Visit note: remote-controlled tracked firefighting robot

The customer is a start-up that will rent robots to refineries and city fire brigades. It wants six with crews this autumn, then 60 a year. The robot carries a water monitor where people can't go. It has no tank or pump: it drags its own supply hose, which ends in a Machino 65 coupling with a G2-1/2 female thread.

What they asked for:
- 40 L/s at 10 bar, from a straight jet to a wide fog, chosen from the remote.
- Aim 50° to either side and from level to 75° up; a 100° sweep within 15 s.
- It must hold its ground on wet concrete (friction 0.45), at full jet too.
- It passes a 900 mm doorway. At most 1,350 mm long, 850 mm high with the nozzle level, and 300 kg.
- 1.3 m/s on the flat. It pulls the charged hose (600 N of drag) up a dry 20° ramp, climbs a 120 mm kerb and straddles rubble 70 mm high.
- 2.5 hours of mixed driving per charge.
- IP65, and it stands in radiant heat for as long as it has water.
- Crews will put 100 kg of kit on top, lift it by two points, and drag it out by one with the tracks locked.
- The operator sees where it drives and aims, and is warned of gas and heat.
- Track tension is set on site, with nothing taken off.

Unit cost should stay under €26,000, and there is no money for tooling before the first six have earned their keep.

Our side is a general engineering works with welding, machining, sheet metal and paint. We have regular suppliers for castings, forgings, mouldings, extrusions, gears, springs, plating and circuit boards.

The designer's answer:

**1. What the water does to the robot**

At 10 bar water leaves at √(2 × 10⁶ / 1,000) = 44.7 m/s, so 40 L/s pushes back with 40 × 44.7 ≈ 1,800 N. I estimate 260 kg, or 2,550 N of weight. Wet concrete then holds 0.45 × 2,550 = 1,150 N. Ballast is no answer: 1,800 N needs 408 kg, and the limit is 300.

So the controller limits the jet. The nozzle rests in a 120° fog, which keeps only cos 60° of the recoil, about 900 N. It runs out to a jet only while pressure, slope and tilt say that the floor holds. The first settings are 5 bar with the nozzle level and 10 bar from 45° of tilt. If a sensor fails, it returns to fog. Structure is sized for 274 kg.

**2. A pipe loop that brings the jet back to the centre**

A plain two-bend monitor throws its jet to one side of the pan axis. At an offset of two 80 mm bend radii that is 1,800 × 0.16 = 288 N m on the pan gear. I loop the pipe out to the right and back, so the jet line crosses both axes and recoil turns neither. The gears then carry only friction and the head's weight: some 14 kg with water at about 0.25 m, or 35 N m.

The price is an overhung tilt joint. Its bearings stand 49 mm apart, the farther one 168 mm from the jet: 1,800 × 168 / 49 = 6.2 kN on the nearer one. Pressure on the 76 mm seal adds 4.5 kN of thrust. A 61916 has a static rating of 21 kN.

The tube is 73 x 3.5 in stainless 304. Its 66 mm bore runs at 11.7 m/s; a 50 mm bore would run at 20 m/s and treble the losses. Recoil bends the outermost pipe by 1,800 × 295 / 12,670 = 42 MPa. Flattening of the bends raises that to an estimated 96 MPa.

**3. One swivel and one worm drive, used twice**

Pan and tilt share housing, gear case, bearings, worm and motor, which serves the cost aim. A 4 N m motor through 50:1 at 31% gives 60 N m and 9°/s. Spur gears would waste less but need a brake. This worm's lead angle is 4.8°, so it locks itself. A knob on the tilt worm, cranked with a 12 mm hexagon key, is there to move the head without power.

**4. A nozzle with one moving piece**

A fixed 130° cone stands 8 mm off the edge of the bore and spreads the water. A sleeve that slides 30 mm turns the fog into a jet. The gap's area is 2π × 31.3 × 8 = 1,570 mm², or 70 L/s without losses, so 40 L/s needs a discharge coefficient of 0.57. A 1,200 N screw actuator moves the sleeve against an estimated 1,020 N.

**5. Motors high and dry, sprockets low**

The track runs from a raised idler, so a 120 mm kerb meets its sloping run, down to a rear sprocket 78 mm above the floor. A motor on the sprocket's axis, with its 124 mm flange, would hang 16 mm off the ground behind the hull. I put it inside, 183 mm up, and drive the sprocket by an 08B-1 chain, 15:19. Straight gearmotors of some 300 mm each don't fit end to end in 440 mm; right-angle ones reach in 192 mm each, brake levers included.

- Ramp: 870 N slope + 600 N hose + 190 N rolling = 1,660 N.
- Turning on the flat with the hose, at a friction of 0.7: 0.7 × 2,550 × 0.73 / (4 × 0.622) + 300 hose + 100 rolling ≈ 920 N on one track.
- Available: 60 N m × 19/15 / 0.0613 m = 1,240 N per track, 1.5 times that at peak.
- Speed: 300 rpm × 15/19 × 385 mm = 1.52 m/s.
- Chain pull at the 90 N m peak is 2.9 kN. Two cams shift the sprocket to set the chain's sag.

**6. Running gear from few different pieces**

Rigid rollers are cheaper, but one stone then carries a whole side. Three sprung arms a side swing 7.9° between polyurethane-bushed stops. With no tooling money, cast arms are out. One arm, milled from 6061 plate, serves all six places, and one steel hub serves all ten wheel pairs. Twice a side's weight on one wheel gives 2,690 × 74 / 46 = 4.3 kN on a 6204, rated 6.55 kN static.

The idler slides on two rods. Grease, pumped in through a window in the side plate, pushes it out through a plunger and a spring; a bleed screw lets it back 12 mm.

**7. A plate hull**

The belly is one 5 mm S235 plate, bent five times and welded between two flat sides. Foam seals the screwed covers. Four handles of 16 mm S355 rod serve for lifting and towing. S355 can break at 470 MPa, and lifting gear asks for a factor of 4, which leaves 117 MPa. Hung from two, with the 100 kg of kit on top, each leg sees 3,670 / 4 × 38 / 402 = 87 MPa; in 12 mm rod it would be 205 MPa.

**8. Power, leads and cooling water**

A 48 V, 55 Ah battery holds 2,640 Wh. Three leads leave the deck through glands, lie in low loops under the pipe's sweep, and pass a clip on the pan spindle. Two hoses feed sprinklers that wet deck, covers and tracks. A third drains the pan seal's leakage overboard.

**Making, at 60 a year**

- Hull, covers, side plates: laser-cut, bent where needed, powder-coated. Bends have an inside radius equal to the plate's thickness.
- Swing arms, carriers, gear cases: milled 6061, with related bores in one set-up.
- Wheels, drums, the nozzle's barrel, cone and sleeve: turned 6061; the wheels and drums are anodised.
- Hubs, shafts, pins: turned steel; bearing seats on shafts are ground.
- Waterway: turned and sawn 304, TIG-welded in a jig to five bought bends.
- Worm: hardened 42CrMo4 on a hobbed bronze wheel.
- Gaskets: laser-cut.
- Bought: tracks, chains, gearmotors, actuator, bearings, seals, battery, drivers, cameras, gas and heat sensors, lamp, beacon, radio with remote.

**Assembly and service**

1. Weld and coat the tub; fit drain, breather, corner angles and end fittings.
2. Add bars, pivots, tensioners, rollers, arms and stop pins while the hull is open.
3. Lower in the gearmotors; bolt on drive housings and sprockets.
4. Lay in the arm springs at free length, fit the side plates, then run the preload screws home.
5. Slide the tracks on from the side with the bleed screws open and the outer idler wheels, lead wheels and top rollers off. Refit those, add chains and guards, and pump the tracks tight.
6. Install battery and electronics tray.
7. Lower in deck, pan joint and feed pipe as one; add the head, then the inlet.
8. Close the rear cover and console, the front cover last. Pressure-test at 15 bar, with a blank in place of the nozzle and a plug in place of the 12 bar relief valve.

**Check against the brief**

- Hose thread: met, G2-1/2 male.
- 40 L/s at 10 bar, jet and fog: to be flow-tested.
- Aim: met, ±60° and 0 to 85°; 100° takes 11 s.
- Holding on wet concrete: missed for a level jet above 5 bar. Even 6.5 bar (1,170 N) needs 265 kg, and 10 bar at 30° only just balances at 260 kg. The first settings leave a margin: 900 N against 1,150 N, and at 45° 1,270 N against 0.45 × (2,550 + 1,270) = 1,720 N. Weigh the first robot before fixing the settings. No robot within 300 kg holds a level jet at 10 bar: will the buyer accept the limit?
- Width 819 mm, length 1,208 mm with the sleeve out, height 748 mm: met.
- Mass: 260 kg estimated, to be weighed.
- Speed: met, 1.52 m/s. Ramp pull: met on motor force, 1,660 N against 2,480 N; grip needs a friction of 1,470 / 2,400 = 0.61, to be tested.
- Kerb: to be tested.
- Rubble of 70 mm: missed at the rear. The belly clears 83 mm at its drain, but the inner rear arms clear 31 mm and the chain guards outside 13 mm. That is the price of the low sprocket. Its axis must rise above 70 + 65 = 135 mm, and a road wheel ahead of it carry the rear; chain run, track length and turning force have then to be worked out again. The chain stays: a motor on the raised axis would clear the rubble, but cut through the hull's tail.
- 2.5 hours: allows 1.06 kW on average; to be tested.
- IP65 and radiant heat: to be tested.
- 100 kg on top: to be tested.
- Lifting by two handles, dragging by one: the rods hold with a factor of 5 or more, at 87 MPa and 1,900 × 104 / 8 / 402 = 61 MPa. Their welds and the 5 mm walls are to be load-tested.
- Pictures and warnings: met on the robot, three cameras, gas detector and heat probe. Each robot comes with a bought remote with a screen, ordered as one set with its radio, so that the two match. The set is to be tested on the first drive, and counted in the cost.
- Track tension on site: met, nipple and bleed screw are reached through a 32 mm window in the side plate.
- Cost: not costed; the parts list has to be priced against €26,000 before release. Plate hull, shared arms, hubs and swivels, stock tracks and no moulds serve it.
- Six this autumn, then 60 a year: not shown. The sprocket's redrawing and the suppliers' lead times have to be scheduled first.

Other weak spots: the camera bracket, which also holds the actuator, reaches an estimated 205 MPa in S235 at the actuator's 1,500 N limit. That is too near yield for a load that repeats: it must go from 4 to 5 mm plate, for about 205 × 16 / 25 = 131 MPa. There is no main valve, so water is shut off at the pump; does that suit the buyer's crews, or must a valve be added? The worm's self-locking must be proved under the jet's vibration; if it creeps, the motors need brakes. The hand knob also turns the tilt motor's gears, whose drag is still to be measured.

The model below still has a low sprocket and a 4 mm camera bracket, and I won't release it until both are redrawn. The remote must be here for the first driving test.

design.py (build123d, millimetres) builds the pieces and their assembly, and ends with product, the parts list, where each made piece names the folder of its shop programs. Its other words: bodies: what moves as one, the first standing still; joins: how the copies of a body hold; joints: a tree, each at 0 in the pose drawn; stops: copies that meet at the end of a range; couples: gears, screws, belts and cables; springs: their two ends; cables: drawn only; order: each copy with the way it comes from, and how far; show: about six seconds of the product at work; carries: the load of its use; yearly: how many are made in a year; spec: the ratings, loads, sizes and flows of such a product; drives: what moves each axis; tools: tool points with their payload. Part 1 of 5:

FILE: design.py
"""Tracked firefighting robot: two chain-driven rubber tracks, a pan and tilt water monitor, a jet/fog nozzle.

+x is the robot's left, -y is ahead, z is up from the floor.
"""
from collections import defaultdict
from math import acos, atan2, cos, degrees, dist, hypot, pi, radians, sin, sqrt, tan

from build123d import *


SUBTRACT = Mode.SUBTRACT
BASED = (Align.CENTER, Align.CENTER, Align.MIN)
SIDES = {"left": 1, "right": -1}
PITCH = {3: 0.5, 4: 0.7, 5: 0.8, 6: 1, 8: 1.25, 10: 1.5, 12: 1.75}  # ISO 261, coarse
CLEAR = {3: 3.4, 4: 4.5, 5: 5.5, 6: 6.6, 8: 9, 10: 11, 12: 13.5}  # ISO 273, medium
SINK_D = {6: 13.5, 8: 18}  # countersinks for ISO 10642
R14, R38, PIPE_PITCH = 13.157, 16.662, 1.337  # ISO 7 pipe threads
LEAD_IN, END_WASHER, WASHER_T = 0.5, 4, 1.6
PRESS, SLIP, REGISTER_PLAY = 0.012, 0.04, 0.12  # on the diameter: a shaft in a bearing (k5), in a hub or bush, a spigot. Outer rings slide into H7; those of the wheels are pressed into K7
BEARINGS = {"7202": (15, 35, 11, 22.2), "6005": (25, 47, 12, 32), "6204": (20, 47, 14, 28.6), "61916": (80, 110, 16, 89.8)}  # all sealed, 2RS: bore, outside, width, inner ring


def polar(r, angle, about=(0, 0)):
    return about[0] + r * cos(radians(angle)), about[1] + r * sin(radians(angle))


def ring_of(count, circle_d, first=0, about=(0, 0)):
    return [polar(circle_d / 2, first + k * 360 / count, about) for k in range(count)]


def corners_of(half_x, half_y, about=(0, 0)):
    return [(about[0] + i * half_x, about[1] + j * half_y) for i in (1, -1) for j in (1, -1)]


# ---- Hull: a welded tub under three screwed covers. Side views are (y, z).
# Every screw through the hull, the flanges that bear on it and the ends of the covers' seams are set with sealant, which also locks the threads; it is left undrawn
HULL_HALF, WALL, COVER_T = 225, 5, 4  # plate thicknesses
INSIDE = HULL_HALF - WALL
GASKET_T, GASKET_GAP, GASKET_W, GASKET_STOP = 3, 2, 32, 14  # closed-cell EPDM foam, squeezed a third; spacer washers set the gap
GASKET_SINK = (GASKET_T - GASKET_GAP) / 2
RIM = COVER_T + GASKET_GAP
DECK_Z, DECK_FRONT, DECK_REAR = 398, -21, 246
FRONT_SLOPE, FRONT_LENGTH, REAR_SLOPE, REAR_LENGTH = 10, 425, 27, 178
NOSE_LEAN, CHIN_Z, TAIL_Y = 6, 147, 400
FLOOR_Z, FLOOR_FRONT, TAIL_CHAMFER = 95, -365, 40  # underside


def on_front(along, drop):
    return polar(drop, FRONT_SLOPE - 90, polar(along, 180 + FRONT_SLOPE, (DECK_FRONT, DECK_Z)))


def on_rear(along, drop):
    return polar(drop, -REAR_SLOPE - 90, polar(along, -REAR_SLOPE, (DECK_REAR, DECK_Z)))


NOSE_TOP = on_front(FRONT_LENGTH, RIM)
TAIL_TOP = on_rear((TAIL_Y - on_rear(0, RIM)[0]) / cos(radians(REAR_SLOPE)), RIM)


def on_nose(z):
    return NOSE_TOP[0] + (NOSE_TOP[1] - z) * tan(radians(NOSE_LEAN)), z


BELLY = [NOSE_TOP, on_nose(CHIN_Z), (FLOOR_FRONT, FLOOR_Z), (TAIL_Y - TAIL_CHAMFER, FLOOR_Z), (TAIL_Y, FLOOR_Z + TAIL_CHAMFER), TAIL_TOP]
# The tail folds in to a land under the rear cover. The welding jig clamps this land and the nose's edge flush with the edges of both sides
LAND_FROM, LAND_SEAL, LAND_SCREWS, REAR_WINDOW = 143, 171, [(70, 152), (-70, 152)], (26, 140)  # along the rear cover
RAIL, RAIL_T = 30, 6  # angle 30 x 30 x 6
RAIL_X = INSIDE - RAIL / 2
RAILS = {"Front rail": (-192, 374, (-150, 0, 150)), "Deck rail": (112, 260, (-115, 115)), "Rear rail": (84, 116, (-50, 50))}  # middle, length, screws
CROSS_HALF, CROSS_LIP, CROSS_WEB, CROSS_FRONT, CROSS_REAR = 188, 26, 38, 20, 212
HOSE_RELIEF = 20  # the rear web's corners are cut back for the sprinkler hoses
CORNER_LENGTH, CORNER_SCREW, CORNER_STEP, CORNER_INSET, FACE_INSET, HANDLE_INSET = 144, 64, 24, 20, 12, 32
CORNER_SCREWS = {"face": (CORNER_STEP, -CORNER_SCREW), "nose": (CORNER_SCREW, -CORNER_STEP), "tail": (CORNER_STEP, -CORNER_STEP)}  # along an angle: through the end wall, and through the side wall
SET_HOLE = 7.5  # for M6, where the deck finds its place
# The four handles are the eyes for lifting, lashing and towing: hung from two of them with 100 kg on top the robot gives 87 MPa, dragged on locked tracks by one 61, in S355
HANDLE_D, HANDLE_SPAN, HANDLE_RISE, HANDLE_BEND, HANDLE_Z = 16, 104, 38, 27, {"nose": 257, "tail": 240}
SLOT_PLAY = 0.3  # of a leg or tab in its laser-cut hole
HANDLE_X = INSIDE - HANDLE_INSET - HANDLE_SPAN / 2
PANEL_HOLE = 22.5  # IEC 60947-5-1
NOSE_CAMERA, NOSE_PROBE, CHARGE_SOCKET = (0, 299), (-100, 299), (98, 280)  # (x, z)
SPRINKLER, SPRINKLER_AIM = (212, 352), 110  # its fan falls over deck, covers and tracks
DRAIN, DRAIN_D, LEAK_PROBE, SIDE_PORT = (0, 310), 22, (45, 300), (-45, 255)  # the side ports take a breather and the pan swivel's leak hose
CONSOLE_W, CONSOLE_L, CONSOLE_H, CONSOLE_T, CONSOLE_AT, CONSOLE_EAVE = 444, 152, 52, 2, 86, 16
CONSOLE_RIM = GASKET_GAP - CONSOLE_H
CHEEK_L, CHEEK_H, CHEEK_T, CHEEK_SCREWS, CHEEK_SCREW_Z = 130, 44, 6, (-52, 52), 32
CHEEK_GAP, CHEEK_TABS, CHEEK_TAB = 2, (-26, 26), 24  # the console clears each cheek by so much; under its screws, shims picked after coating fill all but 0.3 of it
CHEEK_X = CONSOLE_W / 2 - CONSOLE_T - CHEEK_GAP - CHEEK_T / 2
ISOLATOR, STOP_BUTTON, GAUGE, DETECTOR = (150, 10), (70, -42), (60, 8), (-145, 18)  # on the console, from its middle
BUTTONS = [(85, 48), (35, 48)]
DETECTOR_NECK, DETECTOR_SCREWS, REAR_FITTING_Z = 60, 80, 24
REAR_CAMERA_X = 8

# ---- Tracks and running gear
TRACK_X, TRACK_W, TRACK_PITCH, TRACK_LINKS = 311, 150, 55, 40
CARCASS, TREAD, CORD = 11, 11, 5
LUG_H, LUG_HALF, LUG_ROOT, LUG_TIP = 14, 26, 11, 5  # drive lugs inside the track
GROUND = CARCASS + TREAD
IDLER_R, ROLLER_R, LEAD_R, ROAD_R = 68, 55, 62, 50
SPROCKET_TEETH, SPROCKET_T, GAP_FLOOR, GAP_MOUTH = 7, 20, 17, 28  # the gaps leave the lugs room to swing in and out
DRUM_R = SPROCKET_TEETH * TRACK_PITCH / (2 * pi) - CORD
WHEEL_IN, WHEEL_OUT, ROAD_OUT, WHEEL_DISH, WHEEL_RIM = 29, 73, 47, 7, 12  # from the track's middle
IDLER, ROLLER, SPROCKET = (-380, 222), (67, 316), (434, GROUND + DRUM_R)
ARM_WHEEL, ARM_STOP = (-129, -79), (-57, -10)  # from the pivot
ARM_HALF, ARM_HUB_R, ARM_HUB_END, ARM_BOSS_R, ARM_LAP, ARM_LAP_R = 18, 22, 42, 33, 3.1, 29
STOP_PIN_D, STOP_HOLE_D, STOP_BUSH_D, STOP_BOSS_R, TIE_D = 20, 28, 36, 27, 16  # each arm meets its pin through a polyurethane bush
ARM_SWING = degrees(2 * atan2((STOP_HOLE_D - STOP_PIN_D) / 2, sqrt(hypot(*ARM_STOP) ** 2 - ((STOP_HOLE_D - STOP_PIN_D) / 2) ** 2)))
ARM_STOP_HOLE = polar(hypot(*ARM_STOP), degrees(atan2(ARM_STOP[1], ARM_STOP[0])) + ARM_SWING / 2)
# Each spring goes in at its free length, with its loose seat. An M12 screw, run home to its head, then gives the preload, and lets it down again
SPRING_Z, SPRING_GAP, SPRING_L, SPRING_BORE, HORN_T, HORN_RISE, PRELOAD_SCREW = 52, 100, 77, 24, 20, 20, 45
COILS = {"Lead spring": (7, 6, 88.5), "Bogie spring": (6, 7, 89.5)}  # wire, active coils, free length: 1530 N and 850 N carry the weight and the track's pull
SPIGOT_D, SPIGOT_L, SPIGOT_NOSE, SPIGOT_RELIEF, SPIGOT_KEY, SEAT_D, SEAT_T, SEAT_NOSE = 23, 13, 5, (9.4, 4), 6, 38, 4, 6
SEAT_POCKET = PRELOAD_SCREW - HORN_T - (SPRING_GAP - SPRING_L - SEAT_T)
LEAD_PIVOT, BOGIE_PIVOT = (-166, GROUND + LEAD_R - ARM_WHEEL[1]), (49, GROUND + ROAD_R - ARM_WHEEL[1])
ARMS = {"lead arm": (LEAD_PIVOT, 1), "front bogie arm": (BOGIE_PIVOT, 1), "rear bogie arm": (BOGIE_PIVOT, -1)}


def on_arm(arm, point):
    (y, z), way = ARMS[arm]
    return y + way * point[0], z + point[1]


BUSH_D, BUSH_OUTSIDE, BUSH_L, BUSH_FLANGE, PIVOT_D, PIVOT_END, END_PLAY = 20, 23, 15, 1.5, 38, 16, 0.1
PIVOT_HALF, THRUST_T = ARM_HUB_END + BUSH_FLANGE + END_PLAY, 2 * (ARM_LAP - BUSH_FLANGE - END_PLAY)
# Each pair of wheels runs in a steel hub whose bearings lie 46 apart: twice a side's weight on one wheel gives 4.3 kN, of a static rating of 6.55
WHEEL_HUB_HALF, WHEEL_HUB_D, WHEEL_HUB_FLANGE, WHEEL_HUB_BORE, WHEEL_HUB_PRESS, WHEEL_HUB_GROOVE = 30, 55, 60, 42, 0.06, (52, 2.15)  # DIN 471 for 55
AXLE_COLLAR_D, AXLE_WASHER, WHEEL_RECESS = 25, 2, 64
AXLE_COLLAR, AXLE_SEAT = WHEEL_HUB_HALF - BEARINGS["6204"][2], WHEEL_HUB_HALF - LEAD_IN
CLIP_GROOVE = (49.5, 1.85)  # DIN 472 for a bore of 47
PLATE_X, PLATE_T = 365, 6
FRAME_W, FRAME_MIDDLE = PLATE_X - HULL_HALF, TRACK_X - HULL_HALF
CARRIER_TAIL, CARRIER_THREAD, BAR_H, BAR_T, BAR_SCREW, BAR_THREAD = 62, 24, 50, 25, 14, 18
ROLLER_ANGLE = 210
ROLLER_BAR = polar(CARRIER_TAIL + BAR_T / 2, ROLLER_ANGLE, ROLLER)
SPRING_BAR_H, SPRING_BAR_T, SPRING_BAR_SCREW = 40, HORN_T, 11
SPRING_BAR = (LEAD_PIVOT[0] + (SPRING_GAP + SPRING_BAR_T) / 2, LEAD_PIVOT[1] + SPRING_Z)
TIES, JACKING_SCREW = [(-103, 152), (-75, 162)], (-8, 170)  # the screw closes the thread by which the side plate is drawn off its pins

# It is pumped until the carrier stands 4 off the plunger's nose: that gap lies open between the idler's rim and the side plate, and a 4 mm key gauges it. A relief valve limits the push to 4.9 kN
IDLER_TAIL, IDLER_TAIL_H, IDLER_SHOULDER, ROD_D, ROD_PLAY, ROD_PRESS, ROD_APART, ROD_SEAT, ROD_L = 70, 90, 30, 20, 0.12, 0.03, 60, 25, 84
BLOCK_T, BLOCK_SCREW, PLUNGER_D, PLUNGER_L, CYLINDER_L, PLUNGER_SEAL, PLUNGER_GROOVE = 50, 24, 30, 36, 44, 30, 25.2
RECOIL, TAKE_UP = 4, 7  # back to the plunger's nose; ahead, as far as the lead arm's swing slackens the track
RETREAT = 12  # from the idler's place back to the block: it frees 18 of track, of which the chain's take-up needs 9.3
IDLER_COIL, IDLER_SPRING_D, IDLER_SPRING_L, IDLER_SPRING_AT, SPRING_POCKET = (4, 8, 77), 24, 60, 39, 25  # 700 N, for 450 N in the track
PLUNGER_AT, BLOCK_FRONT = IDLER_TAIL + RECOIL, IDLER_TAIL + RETREAT
GREASE_L = BLOCK_FRONT + CYLINDER_L - PLUNGER_AT - PLUNGER_L  # let out, it leaves the spring just seated
PLUNGER_HOLLOW = IDLER_SPRING_AT + IDLER_SPRING_L - PLUNGER_AT
GALLERY_D, GALLERY_AT, NIPPLE_AT, NIPPLE_THREAD, BLEED_THREAD = 3, 17, 33, 7.5, 10  # the gallery runs from the bleed screw, past the nipple, to the cylinder's floor
BLOCK = (IDLER[0] + BLOCK_FRONT + BLOCK_T / 2, IDLER[1])
BLOCK_ENDS = [(BLOCK[0], BLOCK[1] + k * BLOCK_SCREW) for k in (1, -1)]

BAR_ENDS = [polar(k * BAR_SCREW, ROLLER_ANGLE + 90, ROLLER_BAR) for k in (1, -1)]
STOP_PINS = {arm: on_arm(arm, ARM_STOP) for arm in ARMS}
SUNK_ENDS = [STOP_PINS["lead arm"], STOP_PINS["rear bogie arm"], *BLOCK_ENDS]  # under flush screws
CLOSE_HOLE = 8.2  # for M8, where the side plate steadies a stop pin
SPRING_BAR_ENDS = [(SPRING_BAR[0], SPRING_BAR[1] + k * SPRING_BAR_SCREW) for k in (1, -1)]
PLATE_OUTLINE = [(-330, 257), (20, 320), (120, 302), (222, 236, 8), (300, 72, 12), (-260, 72)]
PLATE_SLOTS, PLATE_WINDOW = (14, 24, -170, 98), (-248, 217)  # count, pitch, first y, z

# ---- Final drive: ISO 606 08B-1 chain under the red cover
CHAIN_PITCH, CHAIN_LINKS, CHAIN_ROLLER, PINION_TEETH, WHEEL_TEETH, CHAIN_ANGLE = 12.7, 50, 8.5, 15, 19, -30
CHAIN_PLAY, CHAIN_TAKE_UP = 0.1, (-1, 5)  # off the centres, for 4 of sag; two cams move the sprocket with its cups so far, which takes up 1.5% of wear
TOOTH_W, TOOTH_TIP, TOOTH_SEAT, TOOTH_FLANK, TOOTH_RELIEF, CHAIN_HUB_D = 7.2, 2.5, 4.4, 20, (4, 1.2), 38  # ISO 606
SLACK = CHAIN_LINKS - (PINION_TEETH + WHEEL_TEETH) / 2
CENTRES = CHAIN_PITCH / 4 * (SLACK + sqrt(SLACK**2 - 2 * ((WHEEL_TEETH - PINION_TEETH) / pi) ** 2)) - CHAIN_PLAY
DRIVE = polar(-CENTRES, CHAIN_ANGLE, SPROCKET)
INNER_ARM_R, INNER_ARM_END, OUTER_ARM_R, REAR_ARM_T = 66, 47, 49, 6
INNER_SPAN, OUTER_SPAN, TONGUE_T = 80, 64, 8  # from the track's middle to each arm
HOUSING_SPAN, TONGUE_R, TONGUE_END_R, TONGUE_END_HALF = OUTER_SPAN - TONGUE_T, 46, 11, 17
TONGUE_SCREWS, TONGUE_PIN, TONGUE_PIN_L = [(52, 12), (52, -12), (96, 15), (96, -15)], 100, TONGUE_T + REAR_ARM_T
HOUSING_D, HOUSING_CIRCLE, PILOT_D, PILOT_L, HOUSING_BORE, HOUSING_THREAD, CUP_L = 80, 68, 54, 4.8, 41, 14, 15
HULL_SEAL_GAP = 2.4  # between the housing's inner pilot and the hull, for an O-ring 48 x 3
CUP_PILOT, CUP_CIRCLE, CUP_SCREW_ANGLE, CUP_PLAY, HOUSING_FLOAT = 46, 68, 50, 0.2, 0.5
# Each cam turns on its own lock screw, and takes a 19 socket: the outer one from outside with the guard off, the inner one from between the tracks, under the tail
CAM_D, CAM_L, CAM_HEX, CAM_HEAD, CAM_PLAY, CAM_BLANK, CAMS = 18, 6.5, 19, 5, 0.4, 22, {"outer": 136, "inner": 161}
CAM_THROW, CAM_PIVOT = (CHAIN_TAKE_UP[1] - CHAIN_TAKE_UP[0]) / 2, sum(CHAIN_TAKE_UP) / 2
CUP_PLATE_R, CUP_PLATE_NOSE, CUP_PLATE_EYE, DRAIN_NOTCH = 10, 12, 28, 5
INNER_SEAT, OUTER_SEAT, HOUSING_SEAT = (span - CUP_L + BEARINGS["6005"][2] for span in (INNER_SPAN, OUTER_SPAN, HOUSING_SPAN))  # the bearings' outer faces
SHAFT_D, SHAFT_COLLAR, SHAFT_END, SHAFT_INNER_END = 25, 30, OUTER_SEAT + 21, -143
BELL_BORE, DRUM_WASHER, DRUM_GAP = 86, 2, 2  # the outer drum reaches over its cup, to carry the track's edge
KEY_W, KEY_H, KEY_DEPTH, KEY_LONG, KEY_SHORT = 8, 7, 4, 40, 20  # DIN 6885
CHAIN_KEY = (SHAFT_END - KEY_SHORT / 2, KEY_SHORT)
OPEN_SEAT = (CHAIN_KEY[0] + KEY_W / 2, KEY_SHORT + KEY_W)  # runs out at the shaft's end
KEYS = {"Drive shaft": [(-119, KEY_LONG), OPEN_SEAT], "Sprocket shaft": [(0, KEY_LONG), OPEN_SEAT]}
HUB_D, CHAIN_AT = 50, OUTER_SEAT + 18.5
GEARBOX_CIRCLE, GEARBOX_RATIO, MOTOR_NM, MOTOR_RPM = 104, 10, 6.4, 3000  # both tracks pull 2480 N, at 1.5 m/s
GEARBOX_SCREWS = ring_of(6, GEARBOX_CIRCLE)
GUARD_R, GUARD_DEPTH, GUARD_T, GUARD_HOLLOW_R, GUARD_NECK, GUARD_NECK_R, GUARD_ROUND, GUARD_EYE = 65, 21, 4, 47, 8, 52, 4, 32
GUARD_SKIRT, GUARD_PLAY = 5, 0.35  # the skirt goes all round the arm's edge, which takes what strikes the guard
POST_D, GUARD_POSTS = 10, [(82, 0), (113, 18), (113, -18)]

# ---- Waterway: DN65 tube 73 x 3.5, with bends formed to order from it. The jet's recoil gives 96 MPa in the outer bends
PIPE_D, BORE, BEND_R = 73, 66, 80
PIPE_GASKET_T, PIPE_GASKET_GAP = 2, 1.6
INLET_Z, PAN_Y, AXIS_Z = 205, 90, 500
TILT_Y = PAN_Y - 2 * BEND_R
SEAL_D, SEAL_GROOVE, SEAL_CORD, GROOVE_W, SEAL_PLAY = 76, 71.2, 3, 4, 0.15  # O-ring 71 x 3
MOVING_SEAL = 5.2  # off the bore to the groove's floor: a ring that turns or slides is squeezed 13%, and set in silicone grease
INLET_D, INLET_L, INLET_FLANGE, INLET_CIRCLE, INLET_SCREWS, RELIEF_AT = 88, 88, 120, 102, 6, 46
HOSE_THREAD, HOSE_PITCH, HOSE_THREAD_L = 75.184, 2.309, 24  # G 2 1/2
INLET_PLATE, PIPE_PLATE, PIPE_FLANGE_L, SOCKET_L, PORT_AT = 10, 14, 72, 16, 46
PIPE_FLOAT, TAIL_GASKET_T, TAIL_GAP = 2.5, 4, 3.2  # the welded feed pipe finds its place so far across the tail; its gasket is picked 3, 4 or 5 thick
PIPE_FACE, INLET_TIP = TAIL_Y - WALL - TAIL_GAP, PIPE_FLOAT - WALL - TAIL_GAP - SOCKET_L

# ---- Swivel, the same at pan and tilt. z runs with the water from the housing's weld end
# The bearings take 6.2 kN from the jet and 4.5 kN from the pressure, of a static rating of 21 kN. The case is packed with synthetic worm gear grease, NLGI 1
SWIVEL_L, CASE_FROM, CASE_TO, CASE_D, CASE_BORE = 135, 34, 109, 136, BEARINGS["61916"][1]
INNER_BEARING, OUTER_BEARING, COLLAR_D, COLLAR_TO, SPINDLE_FROM = 39, 88, 87, 119, 14
CASE_CIRCLE, HOUSING_NECK, HOUSING_FLANGE, SWIVEL_SEAL, SWIVEL_PLAY, SPINDLE_STEP, BEARING_FLOAT = 124, 100, 20, 20, 0.4, 32, 0.3
LEAK_D, LEAK_FLOOR, WEEP_Z, WEEP_ANGLE = 102, 26, 29, 245  # what passes the seal leaves here, ahead of the bearings
LIP_D, LIP_RELIEF, WEATHER_SEAL, WEATHER_GROOVE = 88, 0.6, 106.5, (84.8, 2.7)  # O-ring 85 x 2 keeps spray out of the gear
CASE_SCREWS, DECK_SCREWS = [polar(CASE_CIRCLE / 2, a) for a in (30, 145, 210, 295)], [polar(CASE_CIRCLE / 2, a) for a in (35, 145, 215, 325)]
MODULE, WORM_TEETH, WORM_D, WORM_Z, WORM_FACE, BACKLASH, HOB_D = 2, 50, 24, 71.5, 14, 0.2, 32
WORM_Y = (MODULE * WORM_TEETH + WORM_D) / 2
LEAD_ANGLE = degrees(atan2(MODULE, WORM_D))
WORM_THREAD, WORM_SEAT, WORM_MOTOR_END, WORM_KNOB_END, WORM_STUB = 19, 34, 56, 82, 12  # from the worm's middle
BOSS_HALF, BOSS_W, BOSS_SCREW, BOSS_THREAD, CASE_THREAD, TANG_W, TANG_L = 58, 44, 17, 9, 13, 5, 8
SHIM_D, SHIM_T, RING_D, RING_T, RING_PLATE = 90, 2, 93, 7.5, 8  # the ring is ground on both faces; the shim is picked in steps of 0.1, so that the circlip snaps fully home
RING_FROM = INNER_BEARING + BEARINGS["61916"][2] + SHIM_T
WHEEL_KEY_W, WHEEL_KEY_L, WHEEL_KEY_DEPTH, WHEEL_BOSS_D = 6, 28, 3.5, 91
WHEEL_KEY_Z = RING_FROM + WHEEL_KEY_L / 2
# A lug on the stop ring runs between two set screws in the case; the third of the case's holes takes the grease nipple
STOP_LUG, STOP_LUG_HALF, STOP_LUG_R, STOP_SCREW_Z, PAN_STOP, TILT_STOP = 270, 12, 54, RING_FROM + 2.5, 66, 85.6
TILT_CLOCK = 9 * 360 / WORM_TEETH  # the tilt spindle is welded on with its key so far round
CASE_PORTS = {"both": STOP_LUG + STOP_LUG_HALF + PAN_STOP, "pan": STOP_LUG - STOP_LUG_HALF - PAN_STOP, "tilt": STOP_LUG + TILT_CLOCK - STOP_LUG_HALF - TILT_STOP}
CAP_BLANK, CAP_T = 62, 5
WORM_SEAL_D, SHAFT_SEAL_W = 22, 7  # DIN 3760: a lip seal in the cap shuts the case round the worm's stub
WORM_TILT = 25  # the tilt motor points ahead and down
MONITOR_MOTOR_D, MONITOR_MOTOR_L, HOOD_D, HOOD_FROM, HOOD_L, HOOD_NECK, HOOD_SCREW = 40, 122, 56, 12, 130, 50, 28
HOOD_DRAIN_D, HOOD_DRAIN = 4, MONITOR_MOTOR_L - 2.5  # under the hood's low end
KNOB_D, KNOB_HUB, KNOB_AT, KNOB_SCREW, KNOB_FLAT, KNOB_FLAT_L, KNOB_L, KNOB_SOCKET = 46, 26, 68, 6, 5, 8, 28, 12
DECK_RING_D, DECK_RING_T = 172, 6
CLIP_Z, CLIP_ANGLE, CLIP_EYE = 414, 245, 15  # the cable clip on the pan spindle
LEAD_D, TIE_W, TIE_T, PIPE_TIES, HOOD_TIE = 6, 8, 0.5, (-88, -172), 90  # ties hold the tilt motor's lead to the cross tube and the hood
CLIP_AT = PIPE_D / 2 + CLIP_EYE / 2 + 1.5

# ---- Nozzle. z runs from the tilt axis to the mouth
OUTLET_TO, OUTLET_FLANGE, NOZZLE_D, NOZZLE_CIRCLE, OUTLET_SPIGOT = 164, 12, 100, 88, 16
BRACKET_T, BRACKET_HALF, BRACKET_TOP, BRACKET_SHELF, BRACKET_CHEEK = 4, 58, 140, 72, 52
BARREL_FROM, BARREL_COLLAR, BARREL_SLIDE, BARREL_TO = OUTLET_TO + BRACKET_T, 242, 276, 478
SLIDE_D, SLIDE_PLAY, SLIDE_RINGS, SPIDER_T, STEM_D, BARREL_THREAD = 84, 0.25, (400, 440), 15, 20, 17
# Both spiders and the baffle sit on the stem's pilots; the front spider slides in the barrel's bore, and holds the baffle within 0.1 of its axis
STEM_PILOT, BAFFLE_SOCKET, SPIDER_HUB_R, VANE_W, SPIDER_PLAY, FRONT_SPIDER_T, FRONT_VANE_W, FRONT_SPIDER_PLAY = 15, 11, 13, 8, 0.3, 10, 6, 0.12
BARREL_NECK, NECK_D, GRIP_D, GRIP_FLATS = 192, 86, 108, 102
SLEEVE_FROM, SLEEVE_CONE, SLEEVE_BELL, MOUTH = 278, 362, 430, 486
SLEEVE_D, CONE_D, BELL_D, MOUTH_D, MOUTH_DEPTH, STROKE = 104, 110, 122, 106, 38, 30  # run out, the mouth's floor is level with the barrel's end
SLEEVE_GROOVE, MOUTH_LIP = (100, 6), (127, 12)  # diameter, width
BAFFLE_D, BAFFLE_FROM, BAFFLE_TO = 76, 470, 490
FOG_ANGLE, BAFFLE_ANGLE, RING_GAP = 120, 130, 8  # the cones of seat and baffle, and their gap at the edge of the bore: a jet of 40 l/s at 10 bar
SEAT_EDGE = BARREL_TO - (BAFFLE_D - BORE) / 2 / tan(radians(FOG_ANGLE / 2))
ACTUATOR_ANGLE, ACTUATOR_R, ACTUATOR_EYE, POST_FLAT, FLAT_L = 118, 72, 335, 51, 20
ACTUATOR, SLEEVE_POST = polar(ACTUATOR_R, ACTUATOR_ANGLE), (16, 8.5)
CAMERA_FROM, CAMERA_TO, CAMERA_HALF, CAMERA_H, CAMERA_SCREWS = 22, 262, 55, 100, (110, 145)

# ---- On the deck
BEACON, CAGE_D, CAGE_H, CAGE_WIRE, CAGE_RIBS, CAGE_BEND, CAGE_CAP, CAGE_T = (148, 157), 110, 108, 5, 6, 12, 56, 4
CAGE_RIB_END, CAGE_HOOPS, BEACON_SCREWS = 18, (50, 92), ring_of(2, 70)
CAGE_SCREWS = [polar(CAGE_D / 2 + 1, a) for a in (54, 180, 306)]
ANTENNAS, DECK_GLANDS = [(42, 198), (12, 198)], [(-18, 198), (-44, 196), (-70, 190)]
LAMP_AT, LAMP_HALF, LAMP_Z, LAMP_FOOT, LAMP_GLAND = 390, 96, 50, 22, (-40, -262)
LAMP_BRACKET_T = 3
LAMP_SCREWS = corners_of(LAMP_HALF + LAMP_BRACKET_T - LAMP_FOOT, 10, (0, -LAMP_AT))

# ---- Inside the hull
BATTERY_Y, BATTERY = -205, (360, 240, 175)
CRADLE, CRADLE_SCREW, SIDE_STOP_L, STRAP_T, STRAP_HALF, PAD_T, PAD_GAP = (30, 15), (120, 140), 160, 4, 150, 6, 4
STRAP_TOP = FLOOR_Z + WALL + BATTERY[2] + PAD_GAP + STRAP_T
BUFFER_H, TRAY, BUFFERS = 10, (320, 215, 4), corners_of(138, 95)
TRAY_Z = STRAP_TOP + BUFFER_H + TRAY[2]
ON_TRAY = {"Converter": ((-68, 68), 50), "Fuse block": ((22, 66), 0), "Contactor": ((88, 66), 29), "Radio": ((84, -40), 42)}  # place, half the screws' span
FUSE_SCREW = 32
BOARD_AT, BOARD, BOARD_HOLES, STANDOFF_D, STANDOFF_L = (-50, -38), (150, 100, 1.6), [*corners_of(70, 45), (0, 28), (-15, -45)], 4.2, 12
BOARD_HOLE_D = 3.2
PLUGS = {  # keyed, latching sockets on the board; each pin-out has a housing of its own
    "pan": (-57.5, 40), "tilt": (-40, 40), "camera": (-25.5, 40), "sleeve": (-15.5, 40), "gas": (-5.5, 40), "rear camera": (6.5, 40), "valve": (17, 40), "stop": (27.5, 40), "panel": (41, 40), "beacon": (53, 40),
    "supply": (-65, 10), "drivers": (65, 24), "contactor": (65, 8), "radio": (63, -14), "pressure": (65, -30), "probe": (-45, -39), "leak": (-30, -39), "lamp": (26, -39), "nose camera": (45, -39),
}
DRIVER_AT, DRIVER_SCREWS = (112, 305), corners_of(68, 30)


# ---------------------------------------------------------------- sketches and features
def frame(origin=(0, 0, 0), z=(0, 0, 1), x=None):
    return Location(Plane(origin, x_dir=x, z_dir=z))


def outline(*corners):
    """A face through corners (u, v) or (u, v, radius)."""
    ends = []
    for k, corner in enumerate(corners):
        here, radius = Vector(*corner[:2]), corner[2] if len(corner) > 2 else 0
        if not radius:
            ends.append((here, None, here))
            continue
        back, on = ((Vector(*corners[(k + step) % len(corners)][:2]) - here).normalized() for step in (-1, 1))
        half = acos(back.dot(on)) / 2
        ends.append((here + back * (radius / tan(half)), here + (back + on).normalized() * (radius / sin(half) - radius), here + on * (radius / tan(half))))
    edges = []
    for (start, middle, end), following in zip(ends, ends[1:] + ends[:1]):
        if middle is not None:
            edges.append(Edge.make_three_point_arc(start, middle, end))
        if (following[0] - end).length > 1e-6:
            edges.append(Edge.make_line(end, following[0]))
    face = Face(Wire(edges))
    return face if face.normal_at().Z > 0 else -face


def half_section(*corners):
    """Half the section of a round piece, in XZ, through corners (r, z) or (r, z, chamfer)."""
    points = []
    for k, corner in enumerate(corners):
        here = Vector(*corner[:2])
        neighbours = [Vector(*corners[(k + step) % len(corners)][:2]) for step in (-1, 1)]
        points += [here + (n - here).normalized() * corner[2] for n in neighbours] if len(corner) > 2 else [here]
    return Plane.XZ * outline(*[(p.X, p.Y) for p in points])


def bent(path, t):
    """The section of a sheet t thick that lies to the left of path, bent to an inside radius of t."""
    ways = [(Vector(*b) - Vector(*a)).normalized() for a, b in zip(path, path[1:])]
    near, far = [], []
    for point, before, after in zip(path, ways[:1] + ways, ways + ways[-1:]):
        turn, mean = before.cross(after).Z, (before + after) / (1 + before.dot(after))
        radii = (0, 0) if abs(turn) < 1e-9 else (2 * t, t) if turn > 0 else (t, 2 * t)
        near.append((*point, radii[0]))
        far.append((point[0] - t * mean.Y, point[1] + t * mean.X, radii[1]))
    return outline(*near, *far[::-1])


def wrapped(wheels):
    """For a band laid anticlockwise round wheels (u, v, r): each wheel with the angles where the band meets and leaves it."""
    leaves = [degrees(atan2(b[1] - a[1], b[0] - a[0]) - acos((a[2] - b[2]) / dist(a[:2], b[:2]))) for a, b in zip(wheels, wheels[1:] + wheels[:1])]
    return [(wheel, meets, meets + (leave - meets) % 360) for wheel, meets, leave in zip(wheels, leaves[-1:] + leaves, leaves)]


def band(wheels, more=0):
    """The face inside that band, grown by more."""
    arcs = [[polar(r + more, a, (u, v)) for a in (meets, (meets + leaves) / 2, leaves)] for (u, v, r), meets, leaves in wrapped(wheels)]
    return Face(Wire([e for arc, following in zip(arcs, arcs[1:] + arcs[:1]) for e in (Edge.make_three_point_arc(*arc), Edge.make_line(arc[2], following[0]))]))


def spaced(wheels, count):
    """Places at even steps along that band, from where it meets the first wheel: (u, v, angle of the outward normal)."""
    turns, runs = wrapped(wheels), []
    for ((u, v, r), meets, leaves), (after, _, _) in zip(turns, turns[1:] + turns[:1]):
        start, end = polar(r, leaves, (u, v)), polar(after[2], leaves, after)
        runs.append((r * radians(leaves - meets), lambda s, c=(u, v), r=r, a=meets: (*polar(r, a + degrees(s / r), c), a + degrees(s / r))))
        runs.append((dist(start, end), lambda s, p=start, a=leaves: (*polar(s, a + 90, p), a)))
    step, places, passed = sum(length for length, _ in runs) / count, [], 0
    for length, place in runs:
        while len(places) < count and len(places) * step < passed + length:
            places.append(place(len(places) * step - passed))
        passed += length
    return places


def turned(*corners):
    with BuildPart() as part:
        revolve(half_section(*corners), Axis.Z)
    return part.part


def drilled(d, depth, thread=None):
    """The room of a blind hole under z = 0; with thread, a tapped one, drilled 2.5 pitches deeper."""
    core, deep = (d - thread, depth + 2.5 * thread) if thread else (d, depth)
    step = [(d / 2, -depth), (core / 2, -depth)] if thread else []
    return Solid.revolve(half_section((0, 0), (d / 2, 0), *step, (core / 2, -deep), (0, -deep - core / 2 / tan(radians(70)))), 360, Axis.Z)


def tap_blind(d, depth, *places):
    with Locations(*places):
        add(drilled(d, depth, PITCH[d]), mode=SUBTRACT)


def holes(d, *places, depth=None):
    with Locations(*places):
        Hole(d / 2, depth)


def countersink(z, points, d=6):
    with Locations(*[(*p, z) for p in points]):
        CounterSinkHole(CLEAR[d] / 2, SINK_D[d] / 2, counter_sink_angle=90)


def both_ends(low, high, points=((0, 0),)):
    return [frame((*p, z), (0, 0, way)) for z, way in ((low, -1), (high, 1)) for p in points]


def radial(radius, angle, z):
    """A frame on a diameter, its z pointing outward."""
    return frame((*polar(radius, angle), z), (*polar(1, angle), 0), (0, 0, 1))


def keyway(radius, z, length, width, depth):
    """A DIN 6885 seat on the +x side of a shaft along z."""
    with BuildSketch(Plane((radius - depth, 0, z), x_dir=(0, 0, 1), z_dir=(1, 0, 0))) as seat:
        SlotOverall(length, width)
    extrude(seat.sketch, 2 * depth, mode=SUBTRACT)


def hub_keyway(width, to, low, high):
    with Locations((to / 2, 0, low)):
        Box(to, width, high - low, align=BASED, mode=SUBTRACT)


def hexagon(across, z):
    return Plane.XY.offset(z) * outline(*ring_of(6, across / cos(pi / 6)))


def rectangle(half_x, half_y, radius=0, about=(0, 0)):
    return outline(*[(about[0] + i * half_x, about[1] + j * half_y, radius) for i, j in ((1, 1), (-1, 1), (-1, -1), (1, -1))])


def groove(z, top, bottom, width=GROOVE_W):
    """Corners of a groove in a diameter, in rising z."""
    return [(top / 2, z - width / 2), (bottom / 2, z - width / 2), (bottom / 2, z + width / 2), (top / 2, z + width / 2)]


# Frames on the covers' upper faces, the nose, the tail and the monitor
FRONT = frame((0, DECK_FRONT, DECK_Z), (0, *polar(1, 90 + FRONT_SLOPE)), (1, 0, 0))
DECK = Pos(0, 0, DECK_Z)
REAR = frame((0, DECK_REAR, DECK_Z), (0, *polar(1, 90 - REAR_SLOPE)), (1, 0, 0))
COVERS = {"Front rail": FRONT, "Deck rail": DECK, "Rear rail": REAR}
CONSOLE = REAR * Pos(0, CONSOLE_AT, CONSOLE_H)
FEED = frame((0, PIPE_FACE, INLET_Z), (0, -1, 0), (1, 0, 0))
PAN = Pos(0, PAN_Y, AXIS_Z - BEND_R - SWIVEL_L)
TILT = frame((-BEND_R - SWIVEL_L, TILT_Y, AXIS_Z), (1, 0, 0), (0, *polar(1, WORM_TILT)))
NOZZLE = frame((0, TILT_Y, AXIS_Z), (0, -1, 0), (1, 0, 0))
CLIP, WEEP = Pos(0, PAN_Y, CLIP_Z) * Rot(0, 0, CLIP_ANGLE), PAN * radial(CASE_D / 2, WEEP_ANGLE, WEEP_Z)
LEAD_TIES = [*[frame((x, PAN_Y, AXIS_Z), (-1, 0, 0), (0, -1, 0)) for x in PIPE_TIES], TILT * frame((-BOSS_HALF - HOOD_TIE, WORM_Y, WORM_Z), (-1, 0, 0), (0, 0, -1))]


def at_nose(x, z):
    return frame((x, *on_nose(z)), (0, *polar(1, 180 + NOSE_LEAN)), (1, 0, 0))


def at_tail(x, z):
    return frame((x, TAIL_Y, z), (0, 1, 0), (-1, 0, 0))


WALLS = {"nose": at_nose, "tail": at_tail}


def side_view(place):
    return place.position.Y, place.position.Z


def rail_screws(rail):
    middle, _, screws = RAILS[rail]
    return [(side * RAIL_X, middle + s) for side in (1, -1) for s in screws]


def cover_screws(rail):
    return rail_screws(rail) + LAND_SCREWS * (rail == "Rear rail")


def corner_screws(wall):
    middle = WALLS[wall](0, HANDLE_Z[wall]) * Pos(0, -CORNER_STEP, -WALL - CORNER_INSET)
    return [side_view(middle * Pos(0, along)) for along in CORNER_SCREWS[wall]]


def face_screws(wall):
    return [WALLS[wall](0, HANDLE_Z[wall]) * Pos(side * (INSIDE - FACE_INSET), along - CORNER_STEP) for side in (1, -1) for along in CORNER_SCREWS["face"]]


RAIL_SIDE_SCREWS = {rail: [side_view(COVERS[rail] * Pos(0, y, -RIM - RAIL / 2)) for x, y in rail_screws(rail) if x > 0] for rail in RAILS}
TRACK_WHEELS = [(*SPROCKET, DRUM_R), (*ROLLER, ROLLER_R), (*IDLER, IDLER_R), (*on_arm("lead arm", ARM_WHEEL), LEAD_R)]
CHAIN_WHEELS = [(CENTRES, 0, WHEEL_TEETH * CHAIN_PITCH / (2 * pi)), (0, 0, PINION_TEETH * CHAIN_PITCH / (2 * pi))]


# ---------------------------------------------------------------- hull
def make_hull_side():
    creases = [on_rear(RIM * tan(radians(REAR_SLOPE / 2)), RIM), on_front(RIM * tan(radians(FRONT_SLOPE / 2)), RIM)]
    with BuildPart() as part:
        extrude(outline(BELLY[0], *[(*p, 2 * WALL) for p in BELLY[1:]], *creases), WALL)
        holes(CLEAR[6], *sum(RAIL_SIDE_SCREWS.values(), []), *corner_screws("nose"), *corner_screws("tail"))
        holes(CLEAR[8], *BAR_ENDS, *BLOCK_ENDS, *TIES, *SPRING_BAR_ENDS, *ring_of(6, GEARBOX_CIRCLE, CHAIN_ANGLE, DRIVE))
        holes(BUSH_D + 0.2, LEAD_PIVOT, BOGIE_PIVOT)
        holes(PIVOT_END + 0.2, *STOP_PINS.values())
        holes(HOUSING_BORE, DRIVE)
        holes(5, *[(DRIVER_AT[0] + y, DRIVER_AT[1] + z) for y, z in DRIVER_SCREWS])
        holes(R14, SPRINKLER)
        holes(12, SIDE_PORT)
    return part.part


def make_belly():
    """Nose, floor, tail and the rear cover's land in one bent plate."""
    with BuildPart() as part:
        extrude(Plane.YZ * bent([*BELLY, on_rear(LAND_FROM, RIM)], WALL), INSIDE, both=True)
        legs = [side * HANDLE_X + k * HANDLE_SPAN / 2 for side in (1, -1) for k in (1, -1)]
        holes(HANDLE_D + SLOT_PLAY, *[at(x, HANDLE_Z[wall]) for wall, at in WALLS.items() for x in legs], depth=WALL)
        holes(CLEAR[6], *face_screws("nose"), *face_screws("tail"), depth=WALL)
        holes(6, *[REAR * Pos(*p, -RIM) for p in LAND_SCREWS], depth=WALL)
        holes(PANEL_HOLE, at_nose(*NOSE_CAMERA), at_nose(*NOSE_PROBE), at_tail(*CHARGE_SOCKET), depth=WALL)
        holes(SEAL_D + 2 * PIPE_FLOAT, at_tail(0, INLET_Z), depth=WALL)
        holes(6 + 2 * PIPE_FLOAT, *[at_tail(*p) for p in ring_of(INLET_SCREWS, INLET_CIRCLE, 0, (0, INLET_Z))], depth=WALL)
        holes(DRAIN_D, (*DRAIN, FLOOR_Z + WALL), depth=WALL)
    return part.part


def angle_section():
    return Plane.XZ * outline((0, 0), (-RAIL, 0), (-RAIL, -RAIL_T), (-RAIL_T, -RAIL_T), (-RAIL_T, -RAIL), (0, -RAIL))


CORNER_HOLES = [k * along for along in (CORNER_STEP, CORNER_SCREW) for k in (1, -1)]


def make_corner_angle():
    """Ties an end wall to the side wall beside a handle; one pattern of holes serves all four corners."""
    with BuildPart() as part:
        extrude(angle_section(), CORNER_LENGTH / 2, both=True)
        holes(6, *[(-FACE_INSET, y) for y in CORNER_HOLES], *[frame((0, y, -CORNER_INSET), (1, 0, 0)) for y in CORNER_HOLES], depth=RAIL_T)
    return part.part


def make_handle():
    """Its legs pass through the wall, whose outer face is at z = 0."""
    half = HANDLE_SPAN / 2
    with BuildPart() as part:
        with BuildLine(Plane.XZ) as path:
            FilletPolyline((-half, -WALL), (-half, HANDLE_RISE), (half, HANDLE_RISE), (half, -WALL), radius=HANDLE_BEND)
        with BuildSketch(Plane((-half, 0, -WALL))):
            Circle(HANDLE_D / 2)
        sweep(path=path.line)
    return part.part


def make_rail(name):
    _, length, screws = RAILS[name]
    with BuildPart() as part:
        extrude(angle_section(), length / 2, both=True)
        holes(6, *[(-RAIL / 2, y) for y in screws], *[frame((0, y, -RAIL / 2), (1, 0, 0)) for y in screws], depth=RAIL_T)
    return part.part


def make_front_rail():
    return make_rail("Front rail")


def make_deck_rail():
    return make_rail("Deck rail")


def make_rear_rail():
    return make_rail("Rear rail")


def cover_face(low, high, inset=0, radius=3):
    return rectangle(HULL_HALF - inset, (high - low) / 2, radius, (0, (low + high) / 2))


def make_front_cover():
    with BuildPart() as part:
        extrude(cover_face(-FRONT_LENGTH, -1.5), -COVER_T)
        holes(CLEAR[6], *rail_screws("Front rail"), *LAMP_SCREWS)
        holes(12, LAMP_GLAND)
    return part.part


def make_deck():
    with BuildPart() as part:
        extrude(cover_face(DECK_FRONT, DECK_REAR), -COVER_T)
        holes(SET_HOLE, *rail_screws("Deck rail"))
        holes(CLEAR[6], *[(x, PAN_Y + y) for x, y in DECK_SCREWS])
        holes(COLLAR_D + 3, (0, PAN_Y))
        holes(12, *ANTENNAS, *DECK_GLANDS)
        holes(CLEAR[4], *[(BEACON[0] + x, BEACON[1] + y) for x, y in CAGE_SCREWS])
        holes(CLEAR[5], *[(BEACON[0] + x, BEACON[1] + y) for x, y in BEACON_SCREWS])
        holes(10, BEACON)
    return part.part


def make_rear_cover():
    with BuildPart() as part:
        extrude(cover_face(2.5, REAR_LENGTH), -COVER_T)
        extrude(cover_face(*REAR_WINDOW, WALL + RAIL + 4, 10), -COVER_T, mode=SUBTRACT)
        with Locations(*[(side * CHEEK_X, CONSOLE_AT + tab, -COVER_T) for side in (1, -1) for tab in CHEEK_TABS]):
            Box(CHEEK_T + SLOT_PLAY, CHEEK_TAB + SLOT_PLAY, COVER_T, align=BASED, mode=SUBTRACT)
        holes(CLEAR[6], *cover_screws("Rear rail"))
    return part.part


def gasket_frame(low, high, rail, window_to=None):
    with BuildPart() as part:
        extrude(cover_face(low, high), GASKET_T)
        extrude(cover_face(low + 18, window_to or high - 18, WALL + GASKET_W, 5), GASKET_T, mode=SUBTRACT)
        holes(GASKET_STOP + 0.5, *cover_screws(rail))
    return part.part


def make_front_gasket():
    return gasket_frame(-FRONT_LENGTH, -0.6, "Front rail")


def make_rear_gasket():
    return gasket_frame(1.6, LAND_SEAL, "Rear rail", REAR_WINDOW[1])


def make_deck_gasket():
    with BuildPart() as part:
        extrude(rectangle((WALL + GASKET_W) / 2, (DECK_REAR - DECK_FRONT) / 2 - 1, 1, ((WALL + RAIL - GASKET_W) / 2, 0)), GASKET_T)
        holes(GASKET_STOP + 0.5, *[(0, y) for y in RAILS["Deck rail"][2]])
    return part.part


def make_console_gasket():
    with BuildPart() as part:
        extrude(rectangle(HULL_HALF, CONSOLE_L / 2 + 3, 3), GASKET_T)
        extrude(rectangle(CHEEK_X + CHEEK_T / 2 + 0.5, CONSOLE_L / 2 - 4, 1), GASKET_T, mode=SUBTRACT)
    return part.part


def crossmember(on_slope, slope, web_y, way):
    """Stiffens the deck beside the monitor."""
    top = DECK_Z - COVER_T
    crease = on_slope((COVER_T - RIM * cos(radians(slope))) / sin(radians(slope)), RIM)
    with BuildPart() as part:
        extrude(Plane.YZ * bent([(web_y, top - CROSS_WEB), (web_y, top), crease, on_slope(CROSS_LIP, RIM)][::way], COVER_T), CROSS_HALF, both=True)
    return part.part


def make_front_crossmember():
    return crossmember(on_front, FRONT_SLOPE, CROSS_FRONT, 1)


def make_rear_crossmember():
    with BuildPart() as part:
        add(crossmember(on_rear, REAR_SLOPE, CROSS_REAR, -1))
        chamfer(part.edges().filter_by(Axis.Y).group_by(Axis.Z)[0], HOSE_RELIEF)
    return part.part


def make_console_cheek():
    """Its tabs stand in the cover's slots, and are plug-welded from below and dressed flush."""
    with BuildPart() as part:
        extrude(outline((-CHEEK_L / 2, 0), (CHEEK_L / 2, 0), (CHEEK_L / 2, CHEEK_H, 4), (-CHEEK_L / 2, CHEEK_H, 4)), CHEEK_T)
        with Locations(*[(tab, -COVER_T / 2) for tab in CHEEK_TABS]):
            Box(CHEEK_TAB, COVER_T, CHEEK_T, align=BASED)
        holes(6, *[(y, CHEEK_SCREW_Z) for y in CHEEK_SCREWS])
    return part.part

def make_console():
    """Front wall and panel, which lies at z = 0 and juts out over the back."""
    y, t = CONSOLE_L / 2, CONSOLE_T
    with BuildPart() as part:
        extrude(Plane.YZ * bent([(y + CONSOLE_EAVE, 0), (-y, 0), (-y, CONSOLE_RIM)], t), CONSOLE_W / 2, both=True)
        holes(PANEL_HOLE, ISOLATOR, STOP_BUTTON, GAUGE, *BUTTONS, depth=t)
        holes(DETECTOR_NECK + 1, DETECTOR, depth=t)
        holes(CLEAR[5], *ring_of(2, DETECTOR_SCREWS, 0, DETECTOR), depth=t)
    return part.part


def make_console_back():
    with BuildPart() as part:
        extrude(rectangle(CONSOLE_W / 2, -(CONSOLE_RIM + CONSOLE_T) / 2, 0, (0, (CONSOLE_RIM - CONSOLE_T) / 2)), CONSOLE_T)
        holes(PANEL_HOLE, *[(x, -REAR_FITTING_Z) for x in (DETECTOR[0], REAR_CAMERA_X)])
    return part.part


def make_console_end():
    """Welded all round, between the front wall and the back."""
    y, t = CONSOLE_L / 2 - CONSOLE_T, CONSOLE_T
    with BuildPart() as part:
        extrude(outline((-y, CONSOLE_RIM), (y, CONSOLE_RIM), (y, -t), (-y, -t, t)), t)
        holes(CLEAR[6], *[(s, CHEEK_SCREW_Z - CONSOLE_H) for s in CHEEK_SCREWS])
    return part.part


def make_lamp_bracket():
    with BuildPart() as part:
        extrude(Plane.XZ * bent([(0, LAMP_Z + 22), (0, 0), (LAMP_FOOT + 10, 0)], LAMP_BRACKET_T), 22, both=True)
        extrude(Plane.YZ * (rectangle(22, 11, 0, (0, LAMP_Z + 11)) - Face(Wire.make_circle(22, Plane((0, LAMP_Z, 0))))), LAMP_BRACKET_T, mode=SUBTRACT)
        holes(CLEAR[6], (LAMP_FOOT, 10), (LAMP_FOOT, -10))
        holes(CLEAR[8], frame((0, 0, LAMP_Z), (1, 0, 0)))
    return part.part


def make_cage_foot():
    with BuildPart() as part:
        with BuildSketch():
            Circle(CAGE_D / 2 + 9)
            Circle(CAGE_D / 2 - 8, mode=SUBTRACT)
        extrude(amount=CAGE_T)
        holes(4, *CAGE_SCREWS)
    return part.part


def make_cage_rib():
    with BuildPart() as part:
        with BuildLine(Plane.XZ) as path:
            FilletPolyline((CAGE_D / 2, CAGE_T), (CAGE_D / 2, CAGE_H), (CAGE_RIB_END, CAGE_H), radius=CAGE_BEND)
        with BuildSketch(Plane((CAGE_D / 2, 0, CAGE_T))):
            Circle(CAGE_WIRE / 2)
        sweep(path=path.line)
    return part.part


def make_cage_hoop():
    with BuildPart() as part:
        Torus(CAGE_D / 2 + CAGE_WIRE, CAGE_WIRE / 2)
    return part.part


def make_cage_cap():
    with BuildPart() as part:
        Cylinder(CAGE_CAP / 2, CAGE_T, align=BASED)
    return part.part


def make_battery_stop():
    with BuildPart() as part:
        Box(2 * STRAP_HALF, *CRADLE, align=BASED)
        holes(8, *[(k * CRADLE_SCREW[0], CRADLE_SCREW[1] - BATTERY[1] / 2 - 1 - CRADLE[0] / 2) for k in (1, -1)])
    return part.part


def make_battery_side_stop():
    """Welded at its ends and its back, so that the face toward the battery stays clean."""
    with BuildPart() as part:
        Box(CRADLE[0], SIDE_STOP_L, CRADLE[1], align=BASED)
    return part.part


def make_battery_strap():
    """Its top at z = 0."""
    wall, toe, foot = BATTERY[1] / 2 + 1 + STRAP_T, BATTERY[1] / 2 + 1 + CRADLE[0], FLOOR_Z + WALL + CRADLE[1] + STRAP_T - STRAP_TOP
    with BuildPart() as part:
        extrude(Plane.YZ * bent([(toe, foot), (wall, foot), (wall, 0), (-wall, 0), (-wall, foot), (-toe, foot)], STRAP_T), STRAP_HALF, both=True)
        extrude(Plane.XZ * rectangle(STRAP_HALF - 45, 48, 20, (0, foot / 2)), toe, both=True, mode=SUBTRACT)
        holes(CLEAR[8], *corners_of(*CRADLE_SCREW))
        holes(4, *BUFFERS)
    return part.part


def make_battery_pad():
    with BuildPart() as part:
        extrude(rectangle(STRAP_HALF - 25, BATTERY[1] / 2 - 10, 10), PAD_T)
        extrude(rectangle(STRAP_HALF - 35, BATTERY[1] / 2 - 45, 10), PAD_T, mode=SUBTRACT)  # it presses near the strap's walls
    return part.part


def tray_screws(name):
    (x, y), half = ON_TRAY[name]
    return [(x + k * half, y) if half else (x, y + k * FUSE_SCREW) for k in (1, -1)]


def make_tray():
    with BuildPart() as part:
        extrude(rectangle(TRAY[0] / 2, TRAY[1] / 2, 8), -TRAY[2])
        holes(CLEAR[4], *BUFFERS)
        holes(4, *[p for name in ON_TRAY for p in tray_screws(name)])
        holes(STANDOFF_D, *[(BOARD_AT[0] + x, BOARD_AT[1] + y) for x, y in BOARD_HOLES])
    return part.part


def make_control_board():
    with BuildPart() as part:
        extrude(rectangle(BOARD[0] / 2, BOARD[1] / 2), BOARD[2])
        holes(BOARD_HOLE_D, *BOARD_HOLES)
    return part.part


# ---------------------------------------------------------------- running gear
def make_left_side_plate():
    lead = [on_arm("lead arm", polar(hypot(*ARM_WHEEL), degrees(atan2(ARM_WHEEL[1], ARM_WHEEL[0])) - a)) for a in (0, ARM_SWING)]
    count, pitch, first, height = PLATE_SLOTS
    with BuildPart() as part:
        with BuildSketch() as plate:
            add(outline(*PLATE_OUTLINE))
            for centre, radius in ((ROLLER, ROLLER_R + 5), (PLATE_WINDOW, 16)):
                with Locations(centre):
                    Circle(radius, mode=SUBTRACT)
            add(band([(IDLER[0] + back, IDLER[1], IDLER_R + 3) for back in (0, RETREAT)]), mode=SUBTRACT)
            add(band([(*p, LEAD_R + 5) for p in lead]), mode=SUBTRACT)
            add(band([(*p, OUTER_ARM_R + 3) for p in (DRIVE, SPROCKET)]), mode=SUBTRACT)
            with Locations(*[(first + k * pitch, height) for k in range(count)]):
                SlotOverall(26, 8, rotation=90, mode=SUBTRACT)
        extrude(plate.faces().sort_by(SortBy.AREA)[-1], PLATE_T / 2, both=True)
        holes(PIVOT_END + 0.2, LEAD_PIVOT, BOGIE_PIVOT)
        holes(CLEAR[8], *TIES, *SPRING_BAR_ENDS)
        holes(CLOSE_HOLE, STOP_PINS["front bogie arm"])
        holes(8, JACKING_SCREW)
        countersink(PLATE_T / 2, BAR_ENDS)
        countersink(PLATE_T / 2, SUNK_ENDS, 8)
    return part.part


def make_right_side_plate():
    left = make_left_side_plate()
    with BuildPart() as part:
        add(mirror(left, Plane.XY, mode=Mode.PRIVATE))
    return part.part


def hub_bore(centre):
    """Takes a wheel hub, which is pressed in from either side."""
    r = WHEEL_HUB_D / 2
    return Pos(*centre) * Solid.revolve(half_section((0, -ARM_HALF), (r + LEAD_IN, -ARM_HALF), (r, LEAD_IN - ARM_HALF), (r, ARM_HALF - LEAD_IN), (r + LEAD_IN, ARM_HALF), (0, ARM_HALF)), 360, Axis.Z)


def arm_outline():
    face, top = -SPRING_GAP / 2, SPRING_Z + HORN_RISE
    with BuildSketch() as arm:
        add(band([(0, 0, ARM_HUB_R), (*ARM_STOP_HOLE, STOP_BOSS_R), (*ARM_WHEEL, ARM_BOSS_R)]))
        add(outline((face, 0), (face, top, 3), (face - HORN_T, top, 3), (face - HORN_T, 0)))
        for way in (1, -1):  # rounds both corners at the horn's root
            offset(amount=way * 11)
    return arm.face()


def make_swing_arm():
    """Half-lapped at the pivot, so that two of them share one shaft; the hub stands out on the other side, for a second bush."""
    with BuildPart() as part:
        extrude(arm_outline(), ARM_HALF, both=True)
        with Locations((0, 0, -ARM_HUB_END)):
            Cylinder(ARM_HUB_R, ARM_HUB_END, align=BASED)
        with Locations((0, 0, -ARM_LAP)):
            Cylinder(ARM_LAP_R, 2 * ARM_HALF, align=BASED, mode=SUBTRACT)
        add(hub_bore(ARM_WHEEL), mode=SUBTRACT)
        holes(BUSH_OUTSIDE, (0, 0))
        holes(STOP_BUSH_D, ARM_STOP_HOLE)
        holes(12, frame((-SPRING_GAP / 2, SPRING_Z, 0), (1, 0, 0)), depth=HORN_T)
    return part.part


def carrier_outline():
    return band([(0, 0, ARM_BOSS_R), (CARRIER_TAIL - 2, 2 - BAR_H / 2, 2), (CARRIER_TAIL - 2, BAR_H / 2 - 2, 2)])


def make_wheel_carrier():
    with BuildPart() as part:
        extrude(carrier_outline(), ARM_HALF, both=True)
        add(hub_bore((0, 0)), mode=SUBTRACT)
        tap_blind(12, CARRIER_THREAD, *[frame((CARRIER_TAIL, k * BAR_SCREW, 0), (1, 0, 0)) for k in (1, -1)])
    return part.part


def idler_carrier_outline():
    return band([(0, 0, ARM_BOSS_R), *[(x, k * (IDLER_TAIL_H / 2 - 2), 2) for x, k in ((IDLER_SHOULDER, -1), (IDLER_TAIL - 2, -1), (IDLER_TAIL - 2, 1), (IDLER_SHOULDER, 1))]])


RODS = [k * ROD_APART / 2 for k in (1, -1)]


def make_idler_carrier():
    with BuildPart() as part:
        extrude(idler_carrier_outline(), ARM_HALF, both=True)
        add(hub_bore((0, 0)), mode=SUBTRACT)
        holes(ROD_D, *[frame((IDLER_TAIL, y, 0), (1, 0, 0)) for y in RODS], depth=ROD_SEAT)
        holes(SPRING_POCKET, frame((IDLER_TAIL, 0, 0), (1, 0, 0)), depth=IDLER_TAIL - IDLER_SPRING_AT)
    return part.part


def make_guide_rod():
    seat, slide = (ROD_D + ROD_PRESS) / 2, (ROD_D - ROD_PLAY) / 2
    return turned((0, 0), (seat, 0, 1), (seat, ROD_SEAT), (slide, ROD_SEAT), (slide, ROD_L, 1), (0, ROD_L))


RELIEF_PORT, NIPPLE_PORT = (frame((BLOCK_T / 2, 0, FRAME_MIDDLE + out), (1, 0, 0), (0, 0, 1)) for out in (0, NIPPLE_AT))
BLEED_PORT, GALLERY_L = Pos(GALLERY_AT, 0, FRAME_W), FRAME_W - FRAME_MIDDLE - PLUNGER_D / 2 + 2
